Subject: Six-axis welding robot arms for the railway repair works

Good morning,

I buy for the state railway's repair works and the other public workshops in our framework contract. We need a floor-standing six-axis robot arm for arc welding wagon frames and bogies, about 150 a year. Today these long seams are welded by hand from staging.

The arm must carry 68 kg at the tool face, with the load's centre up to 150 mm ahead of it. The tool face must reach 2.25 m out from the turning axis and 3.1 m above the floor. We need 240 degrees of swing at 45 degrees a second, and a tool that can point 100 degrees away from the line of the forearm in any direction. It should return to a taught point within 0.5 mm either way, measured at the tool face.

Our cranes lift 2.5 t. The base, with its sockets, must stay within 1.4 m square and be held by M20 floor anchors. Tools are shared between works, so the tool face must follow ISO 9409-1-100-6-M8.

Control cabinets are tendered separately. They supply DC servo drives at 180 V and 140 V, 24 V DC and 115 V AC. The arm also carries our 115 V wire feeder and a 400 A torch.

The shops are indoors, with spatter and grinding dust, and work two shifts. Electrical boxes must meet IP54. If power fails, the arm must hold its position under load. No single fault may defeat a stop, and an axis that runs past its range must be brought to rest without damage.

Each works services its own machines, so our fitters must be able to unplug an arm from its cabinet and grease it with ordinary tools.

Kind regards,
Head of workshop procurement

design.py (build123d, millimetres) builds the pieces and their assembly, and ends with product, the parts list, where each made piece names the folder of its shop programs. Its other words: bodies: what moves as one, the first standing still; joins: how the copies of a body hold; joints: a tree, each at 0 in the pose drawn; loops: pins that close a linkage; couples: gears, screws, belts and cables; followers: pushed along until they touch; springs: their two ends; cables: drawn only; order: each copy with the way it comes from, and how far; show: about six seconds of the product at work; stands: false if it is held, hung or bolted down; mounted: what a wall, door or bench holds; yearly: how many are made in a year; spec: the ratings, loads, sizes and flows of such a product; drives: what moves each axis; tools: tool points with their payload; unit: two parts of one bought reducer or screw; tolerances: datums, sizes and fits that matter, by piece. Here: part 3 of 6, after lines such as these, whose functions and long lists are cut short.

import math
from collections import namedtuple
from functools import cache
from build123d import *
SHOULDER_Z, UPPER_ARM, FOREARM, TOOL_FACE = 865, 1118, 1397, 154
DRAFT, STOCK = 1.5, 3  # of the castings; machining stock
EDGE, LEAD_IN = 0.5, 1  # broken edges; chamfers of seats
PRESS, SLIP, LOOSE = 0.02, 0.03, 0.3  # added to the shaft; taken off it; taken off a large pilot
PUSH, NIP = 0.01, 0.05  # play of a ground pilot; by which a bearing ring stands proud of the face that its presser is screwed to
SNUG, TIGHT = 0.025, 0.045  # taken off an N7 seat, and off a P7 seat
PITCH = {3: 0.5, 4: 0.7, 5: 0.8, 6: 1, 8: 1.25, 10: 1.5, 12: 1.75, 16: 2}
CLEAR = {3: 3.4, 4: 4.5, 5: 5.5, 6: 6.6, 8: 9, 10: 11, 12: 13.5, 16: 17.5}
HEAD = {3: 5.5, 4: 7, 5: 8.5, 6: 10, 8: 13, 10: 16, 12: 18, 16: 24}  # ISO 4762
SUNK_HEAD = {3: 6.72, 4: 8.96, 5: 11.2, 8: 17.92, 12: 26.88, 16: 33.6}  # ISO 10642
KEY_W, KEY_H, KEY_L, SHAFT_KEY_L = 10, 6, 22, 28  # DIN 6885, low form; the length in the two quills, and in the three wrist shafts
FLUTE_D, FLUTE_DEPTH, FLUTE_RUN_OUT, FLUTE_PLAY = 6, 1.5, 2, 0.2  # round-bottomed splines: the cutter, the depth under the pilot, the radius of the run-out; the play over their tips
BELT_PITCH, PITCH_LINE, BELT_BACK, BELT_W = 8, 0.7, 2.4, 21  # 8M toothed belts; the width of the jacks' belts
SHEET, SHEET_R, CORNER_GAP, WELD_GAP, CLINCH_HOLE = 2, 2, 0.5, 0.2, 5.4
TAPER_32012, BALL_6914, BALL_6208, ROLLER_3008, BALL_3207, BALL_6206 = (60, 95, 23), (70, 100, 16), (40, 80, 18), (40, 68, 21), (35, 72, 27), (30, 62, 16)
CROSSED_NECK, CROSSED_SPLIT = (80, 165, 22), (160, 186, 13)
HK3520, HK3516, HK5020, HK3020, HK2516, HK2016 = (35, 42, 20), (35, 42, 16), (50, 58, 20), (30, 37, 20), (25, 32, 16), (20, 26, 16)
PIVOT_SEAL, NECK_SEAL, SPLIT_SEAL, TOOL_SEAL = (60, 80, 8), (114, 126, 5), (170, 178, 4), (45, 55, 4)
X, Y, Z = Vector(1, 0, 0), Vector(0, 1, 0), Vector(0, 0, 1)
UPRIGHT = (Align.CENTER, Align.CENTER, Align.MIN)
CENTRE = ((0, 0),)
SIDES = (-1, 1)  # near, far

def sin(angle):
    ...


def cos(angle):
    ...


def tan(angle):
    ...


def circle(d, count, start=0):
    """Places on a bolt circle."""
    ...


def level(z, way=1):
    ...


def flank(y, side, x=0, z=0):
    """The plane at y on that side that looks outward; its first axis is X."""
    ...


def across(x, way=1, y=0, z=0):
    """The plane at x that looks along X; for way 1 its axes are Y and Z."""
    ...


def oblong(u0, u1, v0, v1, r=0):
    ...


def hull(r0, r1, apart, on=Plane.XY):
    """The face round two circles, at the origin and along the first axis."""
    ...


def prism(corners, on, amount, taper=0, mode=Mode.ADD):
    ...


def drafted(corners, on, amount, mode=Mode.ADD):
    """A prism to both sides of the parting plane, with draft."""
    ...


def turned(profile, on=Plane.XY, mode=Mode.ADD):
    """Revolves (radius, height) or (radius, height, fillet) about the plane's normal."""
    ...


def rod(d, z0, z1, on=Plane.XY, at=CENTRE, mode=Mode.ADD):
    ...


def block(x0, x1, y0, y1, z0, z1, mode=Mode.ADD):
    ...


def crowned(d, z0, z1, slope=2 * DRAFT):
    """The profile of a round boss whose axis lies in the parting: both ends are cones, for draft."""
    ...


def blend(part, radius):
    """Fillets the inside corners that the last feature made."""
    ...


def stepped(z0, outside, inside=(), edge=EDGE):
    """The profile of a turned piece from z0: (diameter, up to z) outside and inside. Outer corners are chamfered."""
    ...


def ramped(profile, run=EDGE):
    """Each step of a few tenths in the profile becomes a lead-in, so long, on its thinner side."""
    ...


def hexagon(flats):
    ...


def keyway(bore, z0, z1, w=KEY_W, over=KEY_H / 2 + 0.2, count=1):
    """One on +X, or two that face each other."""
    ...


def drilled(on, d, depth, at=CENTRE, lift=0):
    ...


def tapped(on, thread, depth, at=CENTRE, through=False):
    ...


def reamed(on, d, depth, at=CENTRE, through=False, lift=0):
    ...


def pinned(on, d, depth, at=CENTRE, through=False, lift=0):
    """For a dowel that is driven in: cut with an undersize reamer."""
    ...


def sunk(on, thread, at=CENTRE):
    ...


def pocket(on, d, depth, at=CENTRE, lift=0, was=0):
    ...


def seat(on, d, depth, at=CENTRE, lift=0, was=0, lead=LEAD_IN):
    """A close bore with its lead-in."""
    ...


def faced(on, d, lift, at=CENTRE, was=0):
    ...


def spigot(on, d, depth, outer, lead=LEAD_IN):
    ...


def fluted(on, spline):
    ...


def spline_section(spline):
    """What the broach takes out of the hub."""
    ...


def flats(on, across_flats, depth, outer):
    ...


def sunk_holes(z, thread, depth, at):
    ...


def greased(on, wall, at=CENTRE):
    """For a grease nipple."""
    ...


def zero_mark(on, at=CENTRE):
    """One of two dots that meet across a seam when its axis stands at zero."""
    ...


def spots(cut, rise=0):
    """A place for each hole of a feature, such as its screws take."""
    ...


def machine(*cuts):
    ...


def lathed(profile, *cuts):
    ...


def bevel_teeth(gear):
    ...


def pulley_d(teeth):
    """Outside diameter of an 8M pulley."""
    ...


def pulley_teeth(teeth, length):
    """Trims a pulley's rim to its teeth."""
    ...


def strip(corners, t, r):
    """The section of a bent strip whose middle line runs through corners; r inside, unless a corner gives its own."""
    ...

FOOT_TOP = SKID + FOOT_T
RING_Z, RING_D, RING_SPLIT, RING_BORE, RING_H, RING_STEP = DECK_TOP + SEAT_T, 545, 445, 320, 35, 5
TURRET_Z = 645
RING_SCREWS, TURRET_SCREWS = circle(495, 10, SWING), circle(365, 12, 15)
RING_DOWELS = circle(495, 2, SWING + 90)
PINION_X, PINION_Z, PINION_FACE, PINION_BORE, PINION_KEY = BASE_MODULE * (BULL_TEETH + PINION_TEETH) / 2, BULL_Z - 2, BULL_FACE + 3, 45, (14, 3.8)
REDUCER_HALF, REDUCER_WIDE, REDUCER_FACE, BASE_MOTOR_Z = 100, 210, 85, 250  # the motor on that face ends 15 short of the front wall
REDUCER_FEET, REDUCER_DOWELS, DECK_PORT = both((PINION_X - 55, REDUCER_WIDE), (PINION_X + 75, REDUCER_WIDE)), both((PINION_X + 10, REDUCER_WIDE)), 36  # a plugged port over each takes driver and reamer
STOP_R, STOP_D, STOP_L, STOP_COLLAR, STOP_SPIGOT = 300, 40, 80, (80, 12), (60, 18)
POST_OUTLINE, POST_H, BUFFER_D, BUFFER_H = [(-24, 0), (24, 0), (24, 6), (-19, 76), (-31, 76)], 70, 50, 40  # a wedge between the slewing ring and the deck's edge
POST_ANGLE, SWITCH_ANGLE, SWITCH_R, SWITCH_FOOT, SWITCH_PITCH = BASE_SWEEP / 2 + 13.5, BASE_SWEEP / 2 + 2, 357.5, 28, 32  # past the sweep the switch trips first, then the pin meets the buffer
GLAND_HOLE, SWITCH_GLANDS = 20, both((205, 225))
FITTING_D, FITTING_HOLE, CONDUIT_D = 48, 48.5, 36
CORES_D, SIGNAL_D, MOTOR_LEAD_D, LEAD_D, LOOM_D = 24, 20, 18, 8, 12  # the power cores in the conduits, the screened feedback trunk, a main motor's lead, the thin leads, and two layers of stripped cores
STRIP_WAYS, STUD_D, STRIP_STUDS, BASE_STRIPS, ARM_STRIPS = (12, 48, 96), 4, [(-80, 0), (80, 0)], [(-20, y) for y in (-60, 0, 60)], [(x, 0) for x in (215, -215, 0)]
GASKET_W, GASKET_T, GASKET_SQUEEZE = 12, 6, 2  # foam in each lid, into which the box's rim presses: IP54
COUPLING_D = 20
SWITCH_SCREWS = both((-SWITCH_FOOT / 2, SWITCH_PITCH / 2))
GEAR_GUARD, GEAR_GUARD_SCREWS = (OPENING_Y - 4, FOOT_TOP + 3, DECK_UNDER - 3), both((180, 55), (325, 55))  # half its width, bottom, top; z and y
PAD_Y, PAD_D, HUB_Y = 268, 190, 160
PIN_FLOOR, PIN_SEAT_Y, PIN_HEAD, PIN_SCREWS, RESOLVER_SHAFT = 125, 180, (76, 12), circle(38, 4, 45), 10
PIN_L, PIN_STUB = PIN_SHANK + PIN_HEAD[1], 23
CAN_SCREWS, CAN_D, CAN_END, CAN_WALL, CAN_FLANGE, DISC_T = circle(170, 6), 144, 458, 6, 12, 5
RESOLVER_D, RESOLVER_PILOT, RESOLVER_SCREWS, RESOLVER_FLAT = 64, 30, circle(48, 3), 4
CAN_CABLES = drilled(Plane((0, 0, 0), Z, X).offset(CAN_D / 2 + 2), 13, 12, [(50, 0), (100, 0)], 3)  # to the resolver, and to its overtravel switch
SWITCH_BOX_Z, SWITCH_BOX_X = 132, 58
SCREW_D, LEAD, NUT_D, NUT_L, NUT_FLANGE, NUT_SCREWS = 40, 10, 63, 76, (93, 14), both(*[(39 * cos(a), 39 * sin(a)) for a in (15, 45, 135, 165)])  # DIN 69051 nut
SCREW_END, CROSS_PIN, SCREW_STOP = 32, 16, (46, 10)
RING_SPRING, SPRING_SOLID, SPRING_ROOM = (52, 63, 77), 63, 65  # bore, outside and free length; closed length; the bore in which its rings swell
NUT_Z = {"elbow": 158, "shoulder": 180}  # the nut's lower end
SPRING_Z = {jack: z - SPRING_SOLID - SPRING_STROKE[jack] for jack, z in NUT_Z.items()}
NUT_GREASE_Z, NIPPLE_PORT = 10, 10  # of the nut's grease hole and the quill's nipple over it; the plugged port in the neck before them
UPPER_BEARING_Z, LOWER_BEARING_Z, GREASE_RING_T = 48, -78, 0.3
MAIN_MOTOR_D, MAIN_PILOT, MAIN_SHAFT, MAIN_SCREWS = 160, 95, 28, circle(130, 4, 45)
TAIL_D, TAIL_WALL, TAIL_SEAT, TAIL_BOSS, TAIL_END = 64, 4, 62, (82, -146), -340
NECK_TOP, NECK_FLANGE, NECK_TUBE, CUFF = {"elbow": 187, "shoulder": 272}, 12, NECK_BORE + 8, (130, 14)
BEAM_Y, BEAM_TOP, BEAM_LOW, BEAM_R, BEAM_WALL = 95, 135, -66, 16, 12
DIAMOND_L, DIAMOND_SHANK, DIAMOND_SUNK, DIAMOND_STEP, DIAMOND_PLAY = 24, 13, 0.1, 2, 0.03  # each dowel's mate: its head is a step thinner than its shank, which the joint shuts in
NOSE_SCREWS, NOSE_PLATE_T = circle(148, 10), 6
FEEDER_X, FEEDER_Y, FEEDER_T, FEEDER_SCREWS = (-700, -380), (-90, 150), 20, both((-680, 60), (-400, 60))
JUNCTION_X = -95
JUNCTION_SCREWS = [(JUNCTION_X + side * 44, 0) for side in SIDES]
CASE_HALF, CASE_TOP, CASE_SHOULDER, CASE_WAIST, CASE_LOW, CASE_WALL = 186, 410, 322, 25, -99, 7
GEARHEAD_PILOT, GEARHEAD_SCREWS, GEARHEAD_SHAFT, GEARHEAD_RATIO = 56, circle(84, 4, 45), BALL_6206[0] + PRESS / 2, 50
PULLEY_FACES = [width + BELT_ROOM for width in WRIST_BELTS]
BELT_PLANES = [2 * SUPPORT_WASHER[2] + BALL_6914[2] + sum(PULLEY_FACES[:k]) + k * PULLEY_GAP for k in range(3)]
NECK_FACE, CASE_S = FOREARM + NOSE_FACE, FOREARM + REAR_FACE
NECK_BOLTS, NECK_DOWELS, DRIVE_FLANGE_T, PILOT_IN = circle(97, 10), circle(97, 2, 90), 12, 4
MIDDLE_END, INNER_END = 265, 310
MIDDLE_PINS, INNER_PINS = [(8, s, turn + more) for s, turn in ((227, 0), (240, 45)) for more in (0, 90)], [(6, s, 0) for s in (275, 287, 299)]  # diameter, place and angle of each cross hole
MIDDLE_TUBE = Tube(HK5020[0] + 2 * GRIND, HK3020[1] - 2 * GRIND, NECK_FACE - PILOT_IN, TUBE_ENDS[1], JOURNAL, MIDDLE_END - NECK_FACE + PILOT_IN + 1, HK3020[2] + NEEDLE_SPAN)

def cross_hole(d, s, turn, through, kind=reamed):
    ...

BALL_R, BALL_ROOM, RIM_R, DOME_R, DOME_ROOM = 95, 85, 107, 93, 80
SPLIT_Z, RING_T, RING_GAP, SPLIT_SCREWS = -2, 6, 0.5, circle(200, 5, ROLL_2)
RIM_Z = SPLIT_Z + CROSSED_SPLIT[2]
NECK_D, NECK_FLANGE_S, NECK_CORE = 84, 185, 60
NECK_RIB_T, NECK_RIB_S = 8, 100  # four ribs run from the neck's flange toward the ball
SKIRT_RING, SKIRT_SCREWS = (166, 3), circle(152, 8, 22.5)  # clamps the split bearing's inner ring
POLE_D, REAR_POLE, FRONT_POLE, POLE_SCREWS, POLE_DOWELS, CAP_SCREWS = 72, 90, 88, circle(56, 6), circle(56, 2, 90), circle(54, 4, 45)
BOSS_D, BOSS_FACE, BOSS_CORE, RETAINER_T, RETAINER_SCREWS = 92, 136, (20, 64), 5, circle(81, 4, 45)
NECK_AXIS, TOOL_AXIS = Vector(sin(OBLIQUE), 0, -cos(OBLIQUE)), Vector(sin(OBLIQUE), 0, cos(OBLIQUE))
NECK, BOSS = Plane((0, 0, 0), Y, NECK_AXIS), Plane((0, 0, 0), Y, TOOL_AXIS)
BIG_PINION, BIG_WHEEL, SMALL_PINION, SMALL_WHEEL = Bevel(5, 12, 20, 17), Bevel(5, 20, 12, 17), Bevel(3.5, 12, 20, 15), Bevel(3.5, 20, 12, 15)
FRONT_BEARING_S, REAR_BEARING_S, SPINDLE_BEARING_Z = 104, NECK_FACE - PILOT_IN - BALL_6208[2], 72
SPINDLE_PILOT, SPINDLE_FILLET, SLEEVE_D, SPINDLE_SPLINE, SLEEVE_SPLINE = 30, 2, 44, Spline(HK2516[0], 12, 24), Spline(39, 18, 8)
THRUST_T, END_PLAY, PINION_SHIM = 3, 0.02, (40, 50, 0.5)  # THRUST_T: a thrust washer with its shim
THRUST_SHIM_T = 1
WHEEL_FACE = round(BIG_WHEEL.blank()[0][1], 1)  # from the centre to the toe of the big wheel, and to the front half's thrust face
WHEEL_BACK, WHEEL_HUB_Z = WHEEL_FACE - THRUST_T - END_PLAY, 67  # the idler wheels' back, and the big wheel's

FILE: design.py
TOOL_NEEDLE_S, TOOL_BEARING_S, TOOL_SHANK_END, TOOL_HEX, PINION_HOLE = 68, BOSS_FACE - BALL_3207[2], 137, 17, 22
TOOL_WASHER, WASHER_ROOM = (44, 4.8), 6

REAR_MOUTH, NECK_END, REAR_POLE_FACE = level(RIM_Z - NIP), NECK.offset(NECK_FACE), level(-REAR_POLE, -1)
SPLIT_TAPS, NECK_BOLT_TAPS, CAP_TAPS = tapped(REAR_MOUTH, 5, 12, SPLIT_SCREWS), tapped(NECK_END, 5, 19, NECK_BOLTS), tapped(REAR_POLE_FACE, 5, 11, CAP_SCREWS)
NECK_DOWEL_HOLES = pinned(NECK_END, 6, 11, NECK_DOWELS)
# The split bearing holds the front half endwise; the needles in the pole carry the big wheel's tooth force, and leave it free endwise.
REAR_HALF_CUTS = [faced(REAR_MOUTH, 2 * RIM_R + 4, 9, was=2 * BALL_ROOM - 4), seat(REAR_MOUTH, CROSSED_SPLIT[1] + LOOSE / 2, CROSSED_SPLIT[2] - NIP, was=2 * BALL_ROOM - 4, lead=EDGE),
                  pocket(level(SPLIT_Z), SPLIT_SEAL[1] - 2, SKIRT_RING[1] + 2, was=2 * BALL_ROOM - 4), SPLIT_TAPS,
                  faced(REAR_POLE_FACE, POLE_D + 4, 6), seat(REAR_POLE_FACE, HK3516[1], REAR_POLE - SPINDLE_BEARING_Z), pocket(level(-SPINDLE_BEARING_Z, -1), HK3516[0] + 3, 5), CAP_TAPS,
                  faced(NECK_END, NECK_SEAL[0] + 12, 7, was=NECK_CORE), spigot(NECK_END, NECK_SEAL[0], NECK_FACE - NECK_FLANGE_S + 4, NECK_SEAL[0] + 12),
                  seat(NECK_END, BALL_6208[1], NECK_FACE - REAR_BEARING_S, was=NECK_CORE), seat(NECK.offset(REAR_BEARING_S), ROLLER_3008[1] - SNUG, REAR_BEARING_S - FRONT_BEARING_S, was=NECK_CORE, lead=EDGE),
                  NECK_BOLT_TAPS, NECK_DOWEL_HOLES]


def on_ball(r, rise):
    """The plane that touches a ball on the side away from its neck or boss, so many degrees above the split."""
    out = Vector(-cos(rise), 0, sin(rise))
    return Plane(out * r, Y, out)


REAR_GREASE, FRONT_GREASE = greased(on_ball(BALL_R, -40), BALL_R - BALL_ROOM + 1), greased(on_ball(DOME_R, 35), DOME_R - DOME_ROOM + 1)
REAR_MARK, FRONT_MARK = zero_mark(Plane(NECK_AXIS * (NECK_FACE - 12) + Y * NECK_SEAL[0] / 2, NECK_AXIS, Y)), zero_mark(on_ball(DOME_R, 14))


def sphere_part(r, z0, z1):
    """The slice of a ball between two heights."""
    with BuildPart() as part:
        Sphere(r, rotation=(0, 0, 90))
        rod(4 * r, z0, z1, mode=Mode.INTERSECT)
    return part.part


@cache
def rear_half_outside():
    ball, root, tip = sphere_part(BALL_R, -REAR_POLE + 4, 0), NECK_D / 2 - 4, NECK_SEAL[0] / 2 - 2
    rib = [(root, NECK_RIB_S), (tip, NECK_FLANGE_S - 6), (tip, NECK_FLANGE_S + 4), (root, NECK_FLANGE_S + 4)]
    with BuildPart() as standing_ribs:  # the two that stand square to the parting
        for way in (Y, -Y):
            prism(rib, Plane((0, 0, 0), way, way.cross(NECK_AXIS)).offset(-NECK_RIB_T), 2 * NECK_RIB_T)
        half = NECK_RIB_T / 2 + tip * tan(DRAFT)
        prism([(0, -half), (tip, -NECK_RIB_T / 2), (tip, NECK_RIB_T / 2), (0, half), (-tip, NECK_RIB_T / 2), (-tip, -NECK_RIB_T / 2)], NECK, NECK_FACE, mode=Mode.INTERSECT)
    with BuildPart() as part:
        add(ball)
        turned([(0, -26), (BALL_R - 8, -26), (RIM_R, -10, 3), *crowned(2 * RIM_R, 0, RIM_Z + 2, 9)[2:]])
        blend(part, 4)
        turned(crowned(POLE_D, -REAR_POLE - 2, -60))
        blend(part, 3)
        turned([(0, 50), (NECK_D / 2, 66), (NECK_D / 2, NECK_FLANGE_S - 2, 5), (NECK_SEAL[0] / 2 + STOCK, NECK_FLANGE_S), *crowned(NECK_SEAL[0] + 2 * STOCK, 0, NECK_FACE + 2)[2:]], NECK)
        blend(part, 3)
        for way in SIDES:
            drafted([(way * r, s) for r, s in rib], Plane((0, 0, 0), NECK_AXIS.cross(Y), Y), NECK_RIB_T / 2)
        add(standing_ribs.part)
    return part.part


@cache
def rear_half_core(past=10):
    ball = sphere_part(BALL_ROOM, -SPINDLE_BEARING_Z + 3, -10)
    with BuildPart() as part:
        add(ball)
        turned(crowned(2 * BALL_ROOM - 4, -14, RIM_Z + past + 15))
        turned([(0, 20), (ROLLER_3008[1] / 2 + 1, 20), (ROLLER_3008[1] / 2 + 1, FRONT_BEARING_S), (NECK_CORE / 2, FRONT_BEARING_S + 4), *crowned(NECK_CORE, 0, NECK_FACE + past)[2:]], NECK)
    return part.part


def make_rear_half():
    with BuildPart() as part:
        add(rear_half_outside())
        add(rear_half_core(), mode=Mode.SUBTRACT)
        machine(*REAR_HALF_CUTS, REAR_GREASE, REAR_MARK)
    return part.part


FRONT_MOUTH, FRONT_POLE_FACE, BOSS_END, SKIRT_BORE = level(SPLIT_Z + NIP, -1), level(FRONT_POLE), BOSS.offset(BOSS_FACE), 144
POLE_TAPS, RETAINER_TAPS = tapped(FRONT_POLE_FACE, 8, 16, POLE_SCREWS), tapped(BOSS_END, 4, 10, RETAINER_SCREWS)
POLE_DOWEL_HOLES, SKIRT_TAPS = pinned(FRONT_POLE_FACE, 8, 12, POLE_DOWELS), tapped(FRONT_MOUTH, 3, 9, SKIRT_SCREWS)
FRONT_HALF_CUTS = [faced(FRONT_MOUTH, 2 * RIM_R + 8, 14, was=SKIRT_BORE), spigot(FRONT_MOUTH, CROSSED_SPLIT[0] + PRESS, CROSSED_SPLIT[2] - NIP, 2 * RIM_R + 8, EDGE), SKIRT_TAPS,
                   spigot(level(RIM_Z, -1), SPLIT_SEAL[0], RING_T + RING_GAP, 2 * RIM_R + 8, EDGE), pocket(level(WHEEL_FACE, -1), 52, 0, lift=4),
                   faced(FRONT_POLE_FACE, POLE_D + 6, 7), seat(FRONT_POLE_FACE, SPINDLE_PILOT, FRONT_POLE - WHEEL_FACE + 1), POLE_TAPS, POLE_DOWEL_HOLES,
                   faced(BOSS_END, BOSS_D + 4, 6, was=BOSS_CORE[1]), seat(BOSS_END, BALL_3207[1], BALL_3207[2], was=BOSS_CORE[0], lead=EDGE), pocket(BOSS.offset(TOOL_BEARING_S), 56, WASHER_ROOM),
                   seat(BOSS.offset(TOOL_BEARING_S - WASHER_ROOM), HK2016[1], TOOL_BEARING_S - WASHER_ROOM - 60), RETAINER_TAPS]


@cache
def front_half_outside():
    dome = sphere_part(DOME_R, RIM_Z, FRONT_POLE - 4)
    with BuildPart() as part:
        add(dome)
        turned([*crowned(2 * DOME_R - 6, SPLIT_Z - 2, 0, 10)[:2], (DOME_R - 2, RIM_Z + 2), (0, RIM_Z + 2)])
        turned(crowned(POLE_D + 2, 60, FRONT_POLE + 2))
        blend(part, 2)
        turned(crowned(BOSS_D, 70, BOSS_FACE + 2, 9), BOSS)
    return part.part


@cache
def front_half_core(past=10):
    room = sphere_part(DOME_ROOM, 30, DOME_ROOM)
    with BuildPart() as part:
        add(room)
        turned([*crowned(SKIRT_BORE, SPLIT_Z - past - 15, 0)[:2], (SKIRT_BORE / 2, 33), (0, 33)])
        turned([(0, WHEEL_FACE - 2), (23, WHEEL_FACE - 2), (25, 57), (35, 61), (37, DOME_R), (0, DOME_R)], mode=Mode.SUBTRACT)
        turned([(0, 63), (20, 63), (24, DOME_R), (0, DOME_R)], BOSS, Mode.SUBTRACT)
        turned([(0, 55), (BOSS_CORE[0] / 2, 55), (BOSS_CORE[0] / 2, BOSS_FACE - 25), (BOSS_CORE[1] / 2, BOSS_FACE - 22), *crowned(BOSS_CORE[1], 0, BOSS_FACE + past)[2:]], BOSS)
    return part.part


def make_front_half():
    with BuildPart() as part:
        add(front_half_outside())
        add(front_half_core(), mode=Mode.SUBTRACT)
        machine(*FRONT_HALF_CUTS, FRONT_GREASE, FRONT_MARK)
    return part.part


SPLIT_RING, SPLIT_RING_CUTS = stepped(0, [(2 * RIM_R, RING_T)], [(SPLIT_SEAL[1], RING_T)]), [*sunk_holes(RING_T, 5, RING_T, SPLIT_SCREWS), zero_mark(level(RING_T), [(DOME_R + 1, 0)])]
RETAINER, RETAINER_CUTS = stepped(0, [(BOSS_D + 1, RETAINER_T)], [(TOOL_SEAL[1], RETAINER_T)]), sunk_holes(RETAINER_T, 4, RETAINER_T, RETAINER_SCREWS)
RETAINER_MARK, SKIRT_RING_CUTS = zero_mark(across((BOSS_D + 1) / 2, z=RETAINER_T / 2)), sunk_holes(SKIRT_RING[1], 3, SKIRT_RING[1], SKIRT_SCREWS)
POLE_CAP_T, POLE_CAP_ROOM = 7, (37, 4)
POLE_CAP, POLE_CAP_CUTS = stepped(0, [(POLE_D, POLE_CAP_T)], [POLE_CAP_ROOM, (0, POLE_CAP_T)]), sunk_holes(POLE_CAP_T, 5, POLE_CAP_T, CAP_SCREWS)


def make_split_ring():
    return lathed(SPLIT_RING, *SPLIT_RING_CUTS)


def make_tool_retainer():
    return lathed(RETAINER, *RETAINER_CUTS, RETAINER_MARK)


def skirt_ring_outline():
    with BuildSketch() as sketch:
        Circle(SKIRT_RING[0] / 2)
        Circle(SKIRT_BORE / 2 - 1, mode=Mode.SUBTRACT)
    return sketch.face()


def make_skirt_ring():
    with BuildPart() as part:
        extrude(skirt_ring_outline(), SKIRT_RING[1], dir=Z)
        machine(*SKIRT_RING_CUTS)
    return part.part


def make_pole_cap():
    return lathed(POLE_CAP, *POLE_CAP_CUTS)


SPINDLE_CAP_T, SPINDLE_END, SPINDLE_STEP, SPINDLE_PLATE = 9, -SPINDLE_BEARING_Z - HK3516[2], WHEEL_FACE + 0.5 + SPINDLE_FILLET, (34, 5)
SPINDLE_HOLES = drilled(level(FRONT_POLE + SPINDLE_CAP_T), CLEAR[8], SPINDLE_CAP_T, POLE_SCREWS)
SPINDLE_CUTS = [SPINDLE_HOLES, reamed(SPINDLE_HOLES.on, 8, SPINDLE_CAP_T, POLE_DOWELS, True), fluted(level(SPINDLE_END, -1), SPINDLE_SPLINE), tapped(level(SPINDLE_END, -1), 8, 14)]


def spindle_profile(stock=0):
    """Fixed to the front half: it carries the idler wheels, and the big wheel that turns the front half. The steady torque asks 125 MPa of its fluted end, which is case hardened."""
    track = HK2516[0] + 2 * stock
    rows = [(HK2516[0] - 2 * FLUTE_PLAY, SPINDLE_END + SPINDLE_SPLINE.length + 0.5), (track, SPINDLE_STEP - stock), (SPINDLE_PILOT - SLIP + 2 * stock, FRONT_POLE), (POLE_D, FRONT_POLE + SPINDLE_CAP_T)]
    return [(r, z, SPINDLE_FILLET - stock) if (r, z) == (track / 2, SPINDLE_STEP - stock) else (r, z) for r, z in ramped(stepped(SPINDLE_END, rows, edge=0.3 + stock))]


def make_oblique_spindle():
    return lathed(spindle_profile(), *SPINDLE_CUTS)


SLEEVE_SHOULDER, SLEEVE_BORE = round(SMALL_WHEEL.blank()[0][1], 1), HK2516[0] + 3
SLEEVE_PILOT_END = WHEEL_BACK - SLEEVE_SPLINE.length - 0.5
SLEEVE_CUTS = [fluted(level(way * WHEEL_BACK, way), SLEEVE_SPLINE) for way in SIDES]


def oblique_shaft_profile(stock=0):
    tips, pilot, needles = SLEEVE_SPLINE.pilot - 2 * FLUTE_PLAY, SLEEVE_SPLINE.pilot + 2 * stock, HK2516[1] - 2 * stock
    return ramped(stepped(-WHEEL_BACK, [(tips, -SLEEVE_PILOT_END), (pilot, -SLEEVE_SHOULDER), (SLEEVE_D, SLEEVE_SHOULDER), (pilot, SLEEVE_PILOT_END), (tips, WHEEL_BACK)],
                          [(needles, HK2516[2] - WHEEL_BACK), (SLEEVE_BORE, WHEEL_BACK - HK2516[2]), (needles, WHEEL_BACK)]))


def make_oblique_shaft():
    return lathed(oblique_shaft_profile(), *SLEEVE_CUTS)


def gear_profile(gear, shank, inside=(), face=None, edge=EDGE):
    """A bevel gear's turned blank: the rim, then a stepped shank behind it."""
    toe, *rim = gear.blank()
    face, back = face or toe[1], shank[0][1]
    body = stepped(face, shank, inside, edge)
    heel = [(rim[-1][0] - (back - rim[-1][1]) / 3, back)]
    return [(toe[0], face), *rim, *heel, *body[4:]]


def bevel_gear(gear, profile, *cuts, spline=None):
    section = spline and spline_section(spline)
    with BuildPart() as part:
        turned(profile)
        bevel_teeth(gear)
        if spline:
            extrude(section, 100, dir=Z, mode=Mode.SUBTRACT)
        machine(*cuts)
    return part.part


MIDDLE_FACE = round(BIG_PINION.blank()[0][1], 1)
INNER_BACK = MIDDLE_FACE - THRUST_T - END_PLAY
MIDDLE_PINION_CUTS, INNER_PINION_CUTS = [cross_hole(*pin, HK3020[1] + 1) for pin in MIDDLE_PINS], [cross_hole(*pin, HK2016[0] + 1, pinned) for pin in INNER_PINS]
TOOL_PINION_CUTS = [flats(level(TOOL_SHANK_END), TOOL_HEX + PRESS, TOOL_SHANK_END - TOOL_BEARING_S + TOOL_WASHER[1], HK2016[0] + 1), tapped(level(TOOL_SHANK_END), 8, 16)]

def middle_pinion_profile(stock=0):
    bores = [(HK2016[1] - 2 * stock, MIDDLE_FACE + HK2016[2]), (PINION_HOLE, MIDDLE_END - HK2016[2]), (HK2016[1] - 2 * stock, MIDDLE_END)]
    return gear_profile(BIG_PINION, [(60, 78), (46, FRONT_BEARING_S - PINION_SHIM[2]), (ROLLER_3008[0] + PRESS + 2 * stock, MIDDLE_TUBE.start), (HK3020[1] - SLIP + 2 * stock, MIDDLE_END)], bores, MIDDLE_FACE)


def small_pinion_profile(end, stock=0):
    return gear_profile(SMALL_PINION, [(40, INNER_BACK), (HK2016[0] + 2 * stock, end)])


def wheel_bores(spline, back, stock):
    """The ground bore that is pressed on the pilot, and behind it the hole for the broach."""
    return [(spline.pilot - PRESS - 2 * stock, back - spline.length), (spline.pilot - 2 * FLUTE_DEPTH - 0.2, back + stock)]


def idler_wheel_profile(stock=0):
    return gear_profile(SMALL_WHEEL, [(60, WHEEL_BACK + stock)], wheel_bores(SLEEVE_SPLINE, WHEEL_BACK, stock), SLEEVE_SHOULDER)


def spindle_wheel_profile(stock=0):
    """Its hub is the track of the needles in the rear half's pole."""
    return gear_profile(BIG_WHEEL, [(80, WHEEL_HUB_Z), (HK3516[0] + 2 * stock, stock - SPINDLE_END)], wheel_bores(SPINDLE_SPLINE, -SPINDLE_END, stock), WHEEL_FACE, EDGE + stock)


def make_middle_pinion():
    return bevel_gear(BIG_PINION, middle_pinion_profile(), *MIDDLE_PINION_CUTS)


def make_inner_pinion():
    return bevel_gear(SMALL_PINION, small_pinion_profile(INNER_END), *INNER_PINION_CUTS)


def make_tool_pinion():
    return bevel_gear(SMALL_PINION, small_pinion_profile(TOOL_SHANK_END), *TOOL_PINION_CUTS)


def make_idler_wheel():
    return bevel_gear(SMALL_WHEEL, idler_wheel_profile(), spline=SLEEVE_SPLINE)


def make_spindle_wheel():
    return bevel_gear(BIG_WHEEL, spindle_wheel_profile(), spline=SPINDLE_SPLINE)


SPACER = stepped(FRONT_BEARING_S + ROLLER_3008[2], [(48, REAR_BEARING_S)], [(41, REAR_BEARING_S)])


def make_bearing_spacer():
    return lathed(SPACER)


# The tool flange is ISO 9409-1-100-6-M8: six M8 on a 100 circle, an 8 dowel and a 63 recess
FLANGE_D, FLANGE_T, FLANGE_RECESS, FLANGE_SCREWS, FLANGE_DOWEL = 125, 12, (63, 6), circle(100, 6, 30), circle(100, 1)
SOCKET_MOUTH, SOCKET_END = TOOL_BEARING_S + NIP, TOOL_SHANK_END + 1
TOOL_FLANGE = stepped(SOCKET_MOUTH, [(BALL_3207[0] + PRESS, BOSS_FACE), (TOOL_SEAL[0], TOOL_FACE - FLANGE_T), (FLANGE_D, TOOL_FACE)],
                      [(TOOL_HEX - 0.2, SOCKET_END), (0, TOOL_FACE - FLANGE_RECESS[1]), (FLANGE_RECESS[0], TOOL_FACE)])
FLANGE_TAPS = tapped(level(TOOL_FACE), 8, FLANGE_T, FLANGE_SCREWS, True)
TOOL_FLANGE_CUTS = [FLANGE_TAPS, pinned(level(TOOL_FACE), 8, FLANGE_T, FLANGE_DOWEL, True), zero_mark(across(FLANGE_D / 2, z=TOOL_FACE - FLANGE_T + 3)),
                    *sunk_holes(TOOL_FACE - FLANGE_RECESS[1], 8, TOOL_FACE - FLANGE_RECESS[1] - SOCKET_END, CENTRE)]


def make_tool_flange():
    with BuildPart() as part:
        turned(TOOL_FLANGE)
        prism(hexagon(TOOL_HEX), level(SOCKET_MOUTH), SOCKET_END - SOCKET_MOUTH, mode=Mode.SUBTRACT)
        machine(*TOOL_FLANGE_CUTS)
    return part.part


def make_tool_washer():  # hardened; the flange's screw nips the bearing's inner ring with it, and then seats it solid on the flange's spigot
    with BuildPart() as part:
        rod(TOOL_WASHER[0], 0, TOOL_WASHER[1])
        prism(hexagon(TOOL_HEX + LOOSE), Plane.XY, TOOL_WASHER[1], mode=Mode.SUBTRACT)
    return part.part


MOUNT_L, MOUNT_T, MOUNT_TUBE, MOUNT_END, MOUNT_BORE = 150, 14, 76, (84, 116, 14), 60
TOOL_MOUNT = stepped(-FLANGE_RECESS[1] + 1, [(FLANGE_RECESS[0] - 3 * SLIP, 0), (FLANGE_D, MOUNT_T), (MOUNT_TUBE, MOUNT_L)], [(50, 20), (MOUNT_BORE, MOUNT_L)], LEAD_IN)
MOUNT_HOLES = drilled(level(0, -1), CLEAR[8], MOUNT_T, FLANGE_SCREWS)
MOUNT_CUTS = [MOUNT_HOLES, reamed(level(0, -1), 8, MOUNT_T, FLANGE_DOWEL, True)]
MOUNT_RING = stepped(MOUNT_L - MOUNT_END[2], [(MOUNT_END[1], MOUNT_L + 4)], [(MOUNT_TUBE - 2 * PRESS, MOUNT_L), (MOUNT_BORE + 10, MOUNT_L + 4)], LEAD_IN)


def make_tool_mount():
    return lathed(TOOL_MOUNT, *MOUNT_CUTS)


def make_mount_ring():
    return lathed(MOUNT_RING)


# ================================================================ bought parts
@cache
def cap_screw(thread, length):  # ISO 4762
    r, head, tip = thread / 2, HEAD[thread] / 2, min(0.6, 0.12 * thread)
    with BuildPart() as part:
        turned([(0, -length), (r - tip, -length), (r, tip - length), (r, 0), (head, 0), (head, 0.9 * thread), (head - 0.1 * thread, thread), (0, thread)])
        prism(hexagon(0.8 * thread), level(0.45 * thread), thread, mode=Mode.SUBTRACT)
    return part.part


@cache
def sunk_screw(thread, length):  # ISO 10642
    r, head, tip = thread / 2, SUNK_HEAD[thread] / 2, 0.1 * thread
    with BuildPart() as part:
        turned([(0, -length), (r - tip, -length), (r, tip - length), (r, r - head), (head, 0), (0, 0)])
        prism(hexagon(0.6 * thread), level(-0.44 * thread), thread, mode=Mode.SUBTRACT)
    return part.part


@cache
def button_screw(thread, length):  # ISO 7380
    r, head, tip = thread / 2, 0.95 * thread - 0.6 * (thread > 5), min(0.6, 0.12 * thread)
    with BuildPart() as part:
        turned([(0, -length), (r - tip, -length), (r, tip - length), (r, 0), (head, 0), (head, 0.08 * thread), (0.75 * head, 0.35 * thread), (0.4 * thread, 0.55 * thread), (0, 0.55 * thread)])
        prism(hexagon(0.6 * thread), level(0.22 * thread), thread, mode=Mode.SUBTRACT)
    return part.part


def pan_screw():  # ISO 7045 M3 x 6
    return lathed([(0, -6), (1.15, -6), (1.5, -5.65), (1.5, 0), (2.8, 0), (2.8, 1.1), (1.6, 2.4), (0, 2.4)])


def set_screw(thread, length):  # ISO 4026
    r, tip = thread / 2, min(0.6, 0.12 * thread)
    with BuildPart() as part:
        turned([(0, -length), (r - tip, -length), (r, tip - length), (r, 0), (0, 0)])
        prism(hexagon(r), level(-0.6 * thread), thread, mode=Mode.SUBTRACT)
    return part.part


NIPPLE_THREAD, NOZZLE_THREAD = 5, 10


def grease_nipple(thread=NIPPLE_THREAD, pipe=0):  # DIN 3405, flush type
    with BuildPart() as part:
        turned(stepped(-thread - pipe, [(4, -thread)] * bool(pipe) + [(6, 0)]))
        prism(hexagon(7 + bool(pipe)), Plane.XY, 3)
        turned([(0, -thread - pipe), (1, -thread - pipe), (1, 1.5), (2.5, 3), (0, 3)], mode=Mode.SUBTRACT)
    return part.part


def hole_plug(hole, flange, depth):
    r = hole / 2 + 0.2
    return lathed([(r - 1.5, -depth), (r - 0.6, -depth), (r, 1 - depth), (r, 0), (flange / 2, 0), (flange / 2 - 0.5, 1.5), (0, 1.5), (0, 0), (r - 1.5, 0)])


def dowel(d, length):  # ISO 2338
    return lathed(stepped(0, [(d, length)], edge=d / 10))


def diamond_pin(d):
    """Past its round shank only two lands are left, toward +Y and -Y: it stops a piece turning about its round dowel, and leaves their distance free."""
    r, head, edge, low = d / 2, (d - DIAMOND_STEP - DIAMOND_PLAY) / 2, d / 10, -DIAMOND_SUNK - DIAMOND_SHANK
    land, top = head / 5, low + DIAMOND_L
    with BuildPart() as part:
        turned([(0, low), (r - edge, low), (r, low + edge), (r, -DIAMOND_SUNK), (head, -DIAMOND_SUNK), (head, top - edge), (head - edge, top), (0, top)])
        for side in SIDES:
            prism([(side * land, -head), (side * 0.8 * head, 0), (side * land, head), (side * d, head), (side * d, -head)], level(-DIAMOND_SUNK), DIAMOND_L, mode=Mode.SUBTRACT)
    return part.part


def ring(bore, outside, width, edge=0.3):
    return lathed(stepped(0, [(outside, width)], [(bore, width)], edge))


def shim(size):
    return ring(size[0] + 0.1, *size[1:], 0)


def thrust_washer(its_shim):
    return ring(its_shim[0] + 0.1, its_shim[1], THRUST_T - THRUST_SHIM_T)


def clinch_nut():
    return lathed(stepped(-0.9, [(CLINCH_HOLE, 0), (7.9, 2)], [(4, 2)], 0))


def grommet(bore, hole, flange):
    return lathed(stepped(-3, [(flange, 0), (hole, SHEET), (flange, SHEET + 3)], [(bore, SHEET + 3)], LEAD_IN))


def needle_cup(size):
    return ring(size[0] + PRESS, size[1] + TIGHT, size[2], EDGE)


def race(bore, outside, z0, z1, outer, gap=0.03):
    """The profile of one ring of a bearing; the inner ring carries the row of balls or rollers."""
    r0, r1, mid, w = bore / 2, outside / 2, (z0 + z1) / 2, z1 - z0
    low, high, g = r0 + 0.28 * (r1 - r0), r1 - 0.22 * (r1 - r0), gap * outer
    row = [(high + g, mid - 0.3 * w - g), (high + g, mid + 0.3 * w + g)]
    if outer:
        lip = r1 - 0.3 * (r1 - r0)
        return [(lip, z0), (r1 - EDGE, z0), (r1, z0 + EDGE), (r1, z1 - EDGE), (r1 - EDGE, z1), (lip, z1), (lip, row[1][1]), *row[::-1], (lip, row[0][1])]
    return [(r0, z0 + EDGE), (r0 + EDGE, z0), (low, z0), (low, row[0][1]), *row, (low, row[1][1]), (low, z1), (r0 + EDGE, z1), (r0, z1 - EDGE)]


def inner_ring(size, *cuts):
    return lathed(race(*size[:2], 0, size[2], False), *cuts)


def outer_ring(size, *cuts):
    return lathed(race(*size[:2], 0, size[2], True), *cuts)


def open_cup(size):
    """The outer ring of a tapered roller bearing: its cone lifts out toward +Z."""
    *back, _, _, (track, _), foot, lip = race(*size[:2], 0, size[2], True)
    return lathed([*back, (track, size[2]), foot, lip])


def bolted_race(bore, split, outside, inner_z, outer_z, outer, *cuts):
    """One ring of a crossed-roller bearing with bolt holes; the inner ring carries the rollers."""
    mid, half, r = sum(outer_z) / 2, (outer_z[1] - outer_z[0]) / 4, split / 2
    z0, z1 = outer_z if outer else inner_z
    g, far = 0.04 * outer, (outside if outer else bore) / 2
    near, edge = r + (0.5 if outer else -0.5), EDGE if outer else -EDGE
    roller = [(r + 0.5 * outer, mid - half - g + 0.5 * outer), (r + half + g, mid), (r + 0.5 * outer, mid + half + g - 0.5 * outer)]
    return lathed([(near, z0), (far - edge, z0), (far, z0 + EDGE), (far, z1 - EDGE), (far - edge, z1), (near, z1), *roller[::-1]], *cuts)


def slewing_ring(outer):
    height = RING_H if outer else TURRET_Z - RING_Z
    holes = [drilled(level(height), CLEAR[12], height, RING_SCREWS if outer else TURRET_SCREWS), *[reamed(level(height), 12, height, RING_DOWELS, True)] * outer]
    return bolted_race(RING_BORE, RING_SPLIT, RING_D, (RING_STEP, TURRET_Z - RING_Z), (0, RING_H), outer, *holes)


def neck_bearing(outer):
    bore, outside, width = CROSSED_NECK
    holes = [drilled(level(width), CLEAR[5], width, NOSE_SCREWS if outer else NECK_BOLTS), *[reamed(level(width), 6, width, NECK_DOWELS, True)] * (not outer)]
    return bolted_race(bore, 122, outside, (0, width), (0, width), outer, *holes)


def grease_ring():
    """Clamped under the lower cone, with its rim at the cup's face: it keeps the grease from the belt."""
    r0, r1, t = TAPER_32012[0] / 2, TAPER_32012[1] / 2, GREASE_RING_T
    return lathed(strip([(r0 + 0.1, t / 2), (r0 + 7, t / 2), (r0 + 8, 1), (r1 - 2.5, 1), (r1 - 1.5, t)], t, t))


def key(length=KEY_L):
    with BuildPart() as part:
        prism(oblong(-length / 2, length / 2, -KEY_W / 2, KEY_W / 2, KEY_W / 2), level(-KEY_H / 2), KEY_H)
    return part.part


def shaft_key(d, z0, z1, w=8, over=3):
    block(0, d / 2 + over, -w / 2, w / 2, z0, z1)


def tapped_list(*cuts):
    """Threads, for the product's list."""
    return [{"male": False, "d": cut.d, "pitch": PITCH[cut.d], "from": xyz(place), "to": xyz(place * Pos(0, 0, -cut.depth))} for cut in cuts for place in spots(cut)]


def one_thread(male, d, pitch, z0, z1):
    return [{"male": male, "d": d, "pitch": pitch, "from": [0, 0, z0], "to": [0, 0, z1]}]


# A DC servo motor has its flange on z = 0 and its shaft toward -Z; brake, tachometer and resolver are stacked behind it.
Servo = namedtuple("Servo", "d start motor brake feedback room shaft nose tail")
MAIN_SERVO = Servo(MAIN_MOTOR_D, 0, 290, 345, 415, 112, MAIN_SHAFT, -54, 20)
WRIST_SERVO = Servo(100, 75, 232, 272, 318, 70, 14, 42, 12)
MOTOR_TAPS, GEARHEAD_TAPS = tapped(Plane((0, 0, 0), X + Y, -Z), 10, 18, MAIN_SCREWS), tapped(level(0, -1), 8, 16, GEARHEAD_SCREWS)
PLUG_D, PLUG_H, MOTOR_TURN = 30, 42, 45


def plug_places(servo):
    """The ends of the power and the feedback plug."""
    return [Plane((0, -servo.d / 2 - PLUG_H + back, z), X, -Y) for back, z in ((0, servo.motor - 45), (20, (servo.brake + servo.feedback) / 2))]


def stator(servo, flanged=False):
    z0, z1, hole = servo.start, servo.motor, servo.shaft + 0.06
    nose = [(MAIN_PILOT - SLIP, z0)] * flanged
    with BuildPart() as part:
        turned(stepped(z0 - 4 * flanged, [*nose, (servo.d, z0 + 24), (servo.d - 6, z1 - 70), (servo.d, z1)], [(hole, z0 + 26), (servo.room, z1 - 22), (hole, z1)], LEAD_IN))
        rod(PLUG_D, -PLUG_H - 3, 0, plug_places(servo)[0])
        machine(*[MOTOR_TAPS] * flanged)
    return part.part


def armature(servo, keyed=False):
    z0, z1 = servo.start, servo.motor
    with BuildPart() as part:
        turned(stepped(servo.nose, [(servo.shaft, z0 + 26.1), (servo.room - 2, z1 - 65), (0.6 * servo.room, z1 - 22.1), (servo.shaft, z1 - 1), (servo.tail, servo.feedback - 14)]))
        if keyed:
            shaft_key(servo.shaft, servo.nose + 2, -10)
    return part.part


def brake(servo):
    return lathed(stepped(servo.motor, [(servo.d - 4, servo.brake)], [(servo.tail + 0.5, servo.brake)], 1.5))


def feedback(servo, *cuts):
    with BuildPart() as part:
        turned(stepped(servo.brake, [(0.88 * servo.d, servo.feedback)], [(servo.tail + 0.5, servo.feedback - 12), (0, servo.feedback)], 3))
        rod(PLUG_D - 10, -PLUG_H + 18 - 0.06 * servo.d, 0, plug_places(servo)[1])
        machine(*cuts)
    return part.part


# The blower stands off to the far side, where the drive case passes it when the arm leans back with the forearm up.
BLOWER_X, BLOWER_Y, BLOWER_WALL = 40, CASE_HALF + 6, 3
BLOWER = flank(BLOWER_Y, 1, BLOWER_X, MAIN_SERVO.feedback + 80)
FILTER, VOLUTE, FAN_NECK, FAN_MOTOR, BLOWER_INLET = (104, 14), (136, 78), (90, 88), (124, 188), 88  # diameter, and length from the filter's face
BLOWER_TERMINAL = Plane(BLOWER.origin + (0, FAN_MOTOR[1] - 50, -FAN_MOTOR[0] / 2), X, -Z)
COWL_R, COWL_Z, DUCT_HALF = MAIN_SERVO.d / 2 + BLOWER_WALL, (MAIN_SERVO.feedback - 20, MAIN_SERVO.feedback + 17), 50
FEEDBACK_R, COWL_RIB, RIB_LEDGE = 0.44 * MAIN_SERVO.d, (12, 13), 10  # a rib's width and depth, and how far it reaches over the motor's end
BLOWER_TAPS = [tapped(Plane(Rot(0, 0, 90 * k) * across(FEEDBACK_R, z=MAIN_SERVO.feedback - 11).location), 5, 10) for k in range(4)]
BLOWER_HOLES = [drilled(Plane(Rot(0, 0, -MOTOR_TURN) * cut.on.offset(COWL_RIB[1]).location), CLEAR[5], COWL_RIB[1]) for cut in BLOWER_TAPS]


def blower():
    """Its filter looks toward the near side. A flat duct leads to the cowl, which stands on four ribs on the shoulder motor's end and lets the air out along the motor."""
    (low, high), t = COWL_Z, BLOWER_WALL
    near, far = BLOWER_Y + FILTER[1] + 2 * t, BLOWER_Y + VOLUTE[1] - 2 * t
    with BuildPart() as part:
        turned(stepped(low, [(2 * COWL_R, high)], edge=2))
        turned(stepped(0, [FILTER, VOLUTE, FAN_NECK, FAN_MOTOR], edge=6), BLOWER)
        block(-DUCT_HALF, DUCT_HALF, 0, far, low, high)
        block(BLOWER_X - VOLUTE[0] / 2 + t, DUCT_HALF, near, far, high, BLOWER.origin.Z)
        rod(BLOWER_INLET, 0, VOLUTE[1] - 3 * t, BLOWER, mode=Mode.SUBTRACT)
        block(BLOWER_X - VOLUTE[0] / 2 + 2 * t, DUCT_HALF - t, near + t, far - t, high - t, BLOWER.origin.Z, Mode.SUBTRACT)
        block(t - DUCT_HALF, DUCT_HALF - t, 0, far - t, low + t, high - t, Mode.SUBTRACT)
        rod(2 * (COWL_R - t), low, high - t, mode=Mode.SUBTRACT)
        for cut in BLOWER_HOLES:
            prism(oblong(-COWL_RIB[0] / 2, COWL_RIB[0] / 2, low - cut.on.origin.Z, high - t - cut.on.origin.Z), cut.on, -COWL_RIB[1] - RIB_LEDGE)
        machine(seat(level(low, -1), 2 * FEEDBACK_R + SLIP, MAIN_SERVO.feedback - low), *BLOWER_HOLES)
    return part.part


def gearhead_case():
    z1 = WRIST_SERVO.start
    return lathed(stepped(-6, [(GEARHEAD_PILOT - SLIP, 0), (104, z1)], [(GEARHEAD_SHAFT + 0.06, 24), (84, z1 - 10), (20, z1)], LEAD_IN), GEARHEAD_TAPS)


def gearhead_output():
    end = -BELT_PLANES[2] - PULLEY_FACES[2] - 3
    with BuildPart() as part:
        turned(stepped(end, [(GEARHEAD_SHAFT, 24.1), (82, WRIST_SERVO.start - 10.1)], [(0, WRIST_SERVO.nose - 1), (WRIST_SERVO.shaft + 2, WRIST_SERVO.start - 10.1)]))
        block(GEARHEAD_SHAFT / 2 - 4, GEARHEAD_SHAFT, -4, 4, end, 2 - BELT_PLANES[0], Mode.SUBTRACT)
    return part.part


REDUCER_FLANGE, REDUCER_TOP, REDUCER_WHEEL = 26, PINION_Z - 7, BASE_MOTOR_Z - MAIN_SHAFT / 2 - 1
REDUCER_HOLES = drilled(level(FOOT_TOP + REDUCER_FLANGE), CLEAR[16] + 1.5, REDUCER_FLANGE, [(x - PINION_X, y) for x, y in REDUCER_FEET])  # wide, to set the pinion's backlash
REDUCER_PINS = reamed(REDUCER_HOLES.on, 16, REDUCER_FLANGE, [(x - PINION_X, y) for x, y in REDUCER_DOWELS], True)
OUTPUT_TAP, GUARD_TAPS = tapped(level(PINION_Z + PINION_FACE - 1), 12, 24), tapped(across(REDUCER_HALF), 8, 14, [(y, z) for z, y in GEAR_GUARD_SCREWS])


def base_reducer_case():
    with BuildPart() as part:
        prism(oblong(-REDUCER_HALF, REDUCER_HALF, -REDUCER_WIDE - 25, REDUCER_WIDE + 25, 16), level(FOOT_TOP), REDUCER_FLANGE)
        prism(oblong(-REDUCER_FACE, REDUCER_HALF, -84, 84, 4), level(FOOT_TOP), 225)
        turned([(0, 300), (78, 300), (62, REDUCER_TOP, 4), (0, REDUCER_TOP)])
        turned([(0, 160), (30.03, 160), (30.03, 200), (70, 200), (70, REDUCER_WHEEL + 0.1), (30.03, REDUCER_WHEEL + 0.1), (30.03, REDUCER_TOP), (0, REDUCER_TOP)], mode=Mode.SUBTRACT)
        rod(MAIN_SHAFT + 6, -REDUCER_FACE, 0, across(0, z=BASE_MOTOR_Z), mode=Mode.SUBTRACT)
        machine(REDUCER_HOLES, REDUCER_PINS, GUARD_TAPS)
    return part.part


def base_reducer_output():
    with BuildPart() as part:
        turned(stepped(160.1, [(60, 200.1), (138, REDUCER_WHEEL), (60, PINION_Z), (PINION_BORE - PRESS, PINION_Z + PINION_FACE - 1)]))
        shaft_key(PINION_BORE, PINION_Z, PINION_Z + PINION_FACE - 2, PINION_KEY[0], PINION_KEY[1] - 0.3)
        machine(OUTPUT_TAP)
    return part.part


def stock_pulley(teeth, bore, face, with_key=False):
    with BuildPart() as part:
        rod(pulley_d(teeth), 0, face)
        pulley_teeth(teeth, face)
        for z in (-1.5, face):
            rod(pulley_d(teeth) + 7, z, z + 1.5)
        rod(bore, -2, face + 2, mode=Mode.SUBTRACT)
        if with_key:
            block(bore / 2 - 3.8, bore / 2 + 1, -4, 4, 0, face)
        else:
            keyway(bore, -2, face + 2, 8, 3.3)
    return part.part


def belt(teeth, driver, apart, width=BELT_W):
    r0, r1 = pulley_d(teeth) / 2 + 0.02, pulley_d(driver) / 2 + 0.02
    with BuildPart() as part:
        extrude(hull(r0 + BELT_BACK, r1 + BELT_BACK, apart, level(-width / 2)), width, dir=Z)
        extrude(hull(r0, r1, apart, level(-width / 2)), width, dir=Z, mode=Mode.SUBTRACT)
    return part.part


def belt_name(teeth, driver, apart, width=BELT_W):
    length = 2 * apart + BELT_PITCH * (teeth + driver) / 2 + ((teeth - driver) * BELT_PITCH / math.pi) ** 2 / (4 * apart)
    return f"carbon-cord toothed belt 8M-{BELT_PITCH * round(length / BELT_PITCH)}-{width}"


NUT_HOLES = drilled(level(NUT_L + NUT_FLANGE[1]), CLEAR[8], NUT_FLANGE[1], NUT_SCREWS)
NUT_COUNTERBORES = pocket(NUT_HOLES.on, 13.5, 8.5, NUT_SCREWS)
NUT_GREASE = drilled(across(-NUT_D / 2, -1, z=NUT_GREASE_Z), 3, (NUT_D - SCREW_D) / 2)


def ball_nut():
    return lathed(stepped(0, [(NUT_D, NUT_L), (NUT_FLANGE[0], NUT_L + NUT_FLANGE[1])], [(SCREW_D + 0.06, NUT_L + NUT_FLANGE[1])]), NUT_HOLES, NUT_COUNTERBORES, NUT_GREASE)


def ring_spring(jack):
    """At its fitted length."""
    return ring(*RING_SPRING[:2], NUT_Z[jack] - SPRING_Z[jack], EDGE)


def screw_tap(length):
    return tapped(level(-length, -1), 16, 34)


def ball_screw(length, shoulder, top, pin_z):
    """Hangs from the pins of its yoke, at the origin; bought with its ends machined."""
    return lathed(stepped(-length, [(SCREW_D, shoulder), (SCREW_END - SLIP, top)], edge=LEAD_IN), screw_tap(length), cross_hole(CROSS_PIN, pin_z, 0, SCREW_END + 1))


def end_plate(d, t, thread):
    return lathed(stepped(0, [(d, t)], [(CLEAR[thread], t)]), sunk(level(t), thread))


def locknut(thread, outside, width):
    with BuildPart() as part:
        turned(stepped(0, [(outside, width)], [(thread, width)], EDGE))
        with PolarLocations(outside / 2, 4):
            Box(6, 7, width, align=UPRIGHT, mode=Mode.SUBTRACT)
    return part.part


def tail_plug():
    return lathed([(0, -2), (TAIL_D / 2, -2), (TAIL_D / 2, 0), (TAIL_D / 2 - TAIL_WALL + 0.3, 0), (TAIL_D / 2 - TAIL_WALL + 0.3, 8), (TAIL_D / 2 - TAIL_WALL - 2, 8), (TAIL_D / 2 - TAIL_WALL - 2, 0), (0, 0)])


# Diameters at the folds' middle line; pulled out to the end of its jack's stroke, each has a quarter of its material to spare. The crests are sharp
Bellows = namedtuple("Bellows", "inside outside folds wall")
ELBOW_BELLOWS, SHOULDER_BELLOWS, CUFF_LAP = Bellows(110, 146, 20, 1.2), Bellows(48, 88, 17, 0.6), 11
BREATHER_D, BREATHERS = 8, 6  # screened, in the underside of the lowest fold


def bellows(size, z0, z1, lower, upper, bands):
    """Folds from z0 to z1 between a lower and an upper cuff; bands: radius and height of each band clamp."""
    folds = [((size.outside if k % 2 else size.inside) / 2, z0 + (z1 - z0) * k / (2 * size.folds)) for k in range(2 * size.folds + 1)]
    with BuildPart() as part:
        turned([(r, z) for r, z, _ in strip(lower + folds + upper, size.wall, 0)])
        rod(BREATHER_D, z0, folds[1][1], at=circle((size.inside + size.outside) / 2, BREATHERS), mode=Mode.SUBTRACT)
        for r, z in bands:
            turned(oblong(r - 0.2, r + 1, z + 1, z + CUFF_LAP - 2))
            block(-8, 8, r, r + 5, z + 1, z + CUFF_LAP - 2)
    return part.part


def elbow_bellows(boss):
    """From the neck to the yoke's boss, at that height."""
    r, low, high = (CUFF[0] + ELBOW_BELLOWS.wall) / 2, NECK_TOP["elbow"] - CUFF_LAP, NECK_TOP["elbow"] + 2 * CUFF_LAP
    return bellows(ELBOW_BELLOWS, high + 5, boss - 6, [(r, low), (r, high)], [(r, boss - 1), (r, boss + CUFF_LAP)], [(r + ELBOW_BELLOWS.wall / 2, z) for z in (low, boss)])


def shoulder_bellows(ceiling):
    """Inside the crosshead's shroud: it caps the neck, and its collar grips the screw just under the crosshead."""
    t, top = SHOULDER_BELLOWS.wall, NECK_TOP["shoulder"]
    cap, collar = (NECK_TUBE + t) / 2, (SCREW_D + t) / 2
    return bellows(SHOULDER_BELLOWS, top + 3, ceiling - CUFF_LAP - 2, [(cap, top - CUFF_LAP), (cap, top + t)], [(collar, ceiling - CUFF_LAP), (collar, ceiling)],
                   [(cap + t / 2, top - CUFF_LAP), (collar + t / 2, ceiling - CUFF_LAP)])


RESOLVER_L, CAM_BOX_L, RESOLVER_TAPS = 70, 60, tapped(level(0, -1), 4, 9, RESOLVER_SCREWS)


def resolver_case():
    return lathed(stepped(-3, [(RESOLVER_PILOT, 0), (RESOLVER_D, RESOLVER_L)], [(RESOLVER_SHAFT + 0.2, 15), (36, 55), (RESOLVER_SHAFT + 0.2, RESOLVER_L)]), RESOLVER_TAPS)


def overtravel_switch():
    """On the resolver's back: a cam on its shaft opens both stop chains just past each end of the joint's range."""
    end = RESOLVER_L + CAM_BOX_L
    return lathed(stepped(RESOLVER_L, [(RESOLVER_D, end)], [(RESOLVER_SHAFT + 0.2, RESOLVER_L + 10), (40, end - 10), (0, end)]))


def resolver_rotor():
    """With its cams, and its coupling, whose spring collet is pushed onto the flat of the pivot pin's stub."""
    stub = PIN_FLOOR + PIN_L + PIN_STUB - PAD_Y - DISC_T
    with BuildPart() as part:
        turned(stepped(stub - 10, [(20, stub + 20), (RESOLVER_SHAFT, 15.2), (35, 54.8), (RESOLVER_SHAFT, RESOLVER_L + 10.2), (38, RESOLVER_L + CAM_BOX_L - 10.2)],
                       [(RESOLVER_SHAFT, stub + 1), (0, RESOLVER_L + CAM_BOX_L - 10.2)]))
        block(RESOLVER_FLAT, RESOLVER_SHAFT / 2 + 1, -4, 4, stub - 9, stub + 1)
    return part.part


def buffer():
    return lathed(stepped(-20, [(10, 0), (BUFFER_D, BUFFER_H)], edge=LEAD_IN))


LIMIT_HOLES = drilled(level(24), CLEAR[5], 24, SWITCH_SCREWS)
PLUNGER, PLUNGER_TRAVEL, PLUNGER_PRESSED = across(0, -1, z=46), 5, 3.5


def limit_switch():
    with BuildPart() as part:
        prism(oblong(-SWITCH_FOOT, 0, -22, 22, 4), Plane.XY, 24)
        block(-20, 13, -11, 11, 24, 58)
        turned(stepped(4 - PLUNGER_TRAVEL, [(14.1, 8), (10.1, 21)], edge=0), PLUNGER, Mode.SUBTRACT)
        machine(LIMIT_HOLES)
    return part.part


def switch_plunger():
    """With its roller; the stop pin presses it in, and trips it just past each end of the base's sweep."""
    tip = SWITCH_R - STOP_R - STOP_D / 2 + PLUNGER_PRESSED
    with BuildPart() as part:
        turned(stepped(4, [(14, 8), (10, tip - 8)], edge=0), PLUNGER)
        rod(16, 40, 52, at=[(8 - tip, 0)])
    return part.part


SWITCH_BOX_HOLES = drilled(level(8), CLEAR[6], 8, [(side * SWITCH_BOX_X, 0) for side in SIDES])


def switch_box():
    with BuildPart() as part:
        prism(oblong(-68, 68, -20, 20, 5), Plane.XY, 8)
        prism(oblong(-50, 50, -33, 33, 6), level(3), 25)
        prism(oblong(-50, 50, -33, 33, 6), level(28), 55)
        machine(SWITCH_BOX_HOLES)
    return part.part


def gland():
    return lathed([(LEAD_D / 2, -SHEET - 1.5), (11.5, -SHEET - 1.5), (11.5, -SHEET), (GLAND_HOLE / 2, -SHEET), (GLAND_HOLE / 2, 0), (13, 0), (13, 3), (9, 5), (7, 12), (LEAD_D / 2, 12)])


def can_grommet():
    r = CAN_CABLES.d / 2 + 0.2
    return lathed([(LEAD_D / 2, -CAN_WALL), (r - 0.6, -CAN_WALL), (r, 1 - CAN_WALL), (r, 0), (r + 3, 0), (r + 3, 3), (r, 12), (LEAD_D / 2, 12)])


def gasket(box):
    """At its free thickness, in the lid's frame."""
    with BuildPart() as part:
        prism(oblong(-box.w / 2, box.w / 2, -box.h / 2, box.h / 2), level(SHEET), GASKET_T)
        chamfer(part.faces().sort_by(Axis.Z)[0].edges(), LEAD_IN)
        block(GASKET_W - box.w / 2, box.w / 2 - GASKET_W, GASKET_W - box.h / 2, box.h / 2 - GASKET_W, 0, SHEET + GASKET_T, Mode.SUBTRACT)
    return part.part


FITTING_L, SOCKET_L, CONDUIT_BORE, FITTING_PITCH, GLAND_L, GLAND_THREAD, GLAND_NUT = 85, 36, 30, 1.5, 30, 11, 5


def conduit_fitting():
    with BuildPart() as part:
        turned(stepped(-14, [(FITTING_D, 0), (54, FITTING_L)], edge=LEAD_IN))
        for z, h in ((0, 10), (FITTING_L - 32, 24)):
            prism(hexagon(56), level(z), h)
        turned(stepped(-14, [(CONDUIT_BORE, FITTING_L - 30), (CONDUIT_D + 1, FITTING_L)], edge=0), mode=Mode.SUBTRACT)
    return part.part


def cable_gland(size):
    with BuildPart() as part:
        turned(stepped(-GLAND_THREAD, [(size.thread, 0), (size.flats - 2, GLAND_L)], edge=LEAD_IN))
        for z, h in ((0, 6), (14, 12)):
            prism(hexagon(size.flats), level(z), h)
        rod(size.cable, -GLAND_THREAD, GLAND_L, mode=Mode.SUBTRACT)
    return part.part


def gland_nut(size):
    return hexagon_nut(size.thread, size.flats + 4, GLAND_NUT)


def hexagon_nut(thread, flats, height):
    with BuildPart() as part:
        prism(hexagon(flats), Plane.XY, height)
        corner, chamfer = flats / 2 / cos(30) + 0.05, 0.06 * flats
        turned([(thread / 2, 0), (flats / 2, 0), (corner, min(chamfer, height / 5)), (corner, height - min(chamfer, height / 5)), (flats / 2, height), (thread / 2, height)], mode=Mode.INTERSECT)
    return part.part


def socket(key_turn):
    """Each has its key at another angle, so that it takes only its own plug."""
    with BuildPart() as part:
        turned(stepped(-14, [(FITTING_D, 0), (62, 5), (46, SOCKET_L)], [(0, 12), (38, SOCKET_L)], LEAD_IN))
        for turn in (0, key_turn):
            prism(oblong(17, 20, -1.5, 1.5), Plane(Rot(0, 0, turn) * Pos(0, 0, 12)), SOCKET_L - 14)
    return part.part


def coupling():
    return lathed(stepped(-12, [(COUPLING_D, 0), (28, 6), (18, 34)], [(0, 10), (8, 34)], LEAD_IN))


STRIP_HOLES, STRIP_H = drilled(level(6), CLEAR[4], 6, STRIP_STUDS), 44


def terminal_strip(ways):
    """24 blocks at most: more ways lie in tiers."""
    count = min(ways, 24)
    with BuildPart() as part:
        block(-90, 90, -18, 18, 0, 6)
        with GridLocations(144 / count, 1, count, 1):
            for tier in range(ways // count):
                Box(144 / count - 1, 44 - 8 * tier, STRIP_H - 8 * (ways // count - 1 - tier), align=UPRIGHT)
        machine(STRIP_HOLES)
    return part.part


JUNCTION_HOLES, JUNCTION_PIPE = drilled(level(BEAM_TOP + 8), CLEAR[6], 8, JUNCTION_SCREWS), (-350, 172, 10)  # y, z and x of the pipe's mouth

def junction_box():
    """A conduit body with its nipple and elbow, on top of the elbow housing."""
    y, z, x = JUNCTION_PIPE
    with BuildPart() as part:
        prism(oblong(JUNCTION_X - 54, JUNCTION_X + 54, -14, 14, 6), level(BEAM_TOP), 8)
        prism(oblong(JUNCTION_X - 32, JUNCTION_X + 32, -60, 60, 10), level(BEAM_TOP), 62)
        with BuildLine() as path:
            FilletPolyline((JUNCTION_X + 10, -50, z), (JUNCTION_X + 10, y, z), (x, y, z), radius=45)
        with BuildSketch(flank(50, -1, JUNCTION_X + 10, z)):
            Circle(20)
        sweep(path=path.wire())
        prism(hexagon(54), across(x - 40, y=y, z=z), 40)
        machine(JUNCTION_HOLES)
    return part.part


FEEDER_Z, FEEDER_AXIS = BEAM_TOP + FEEDER_T, 256
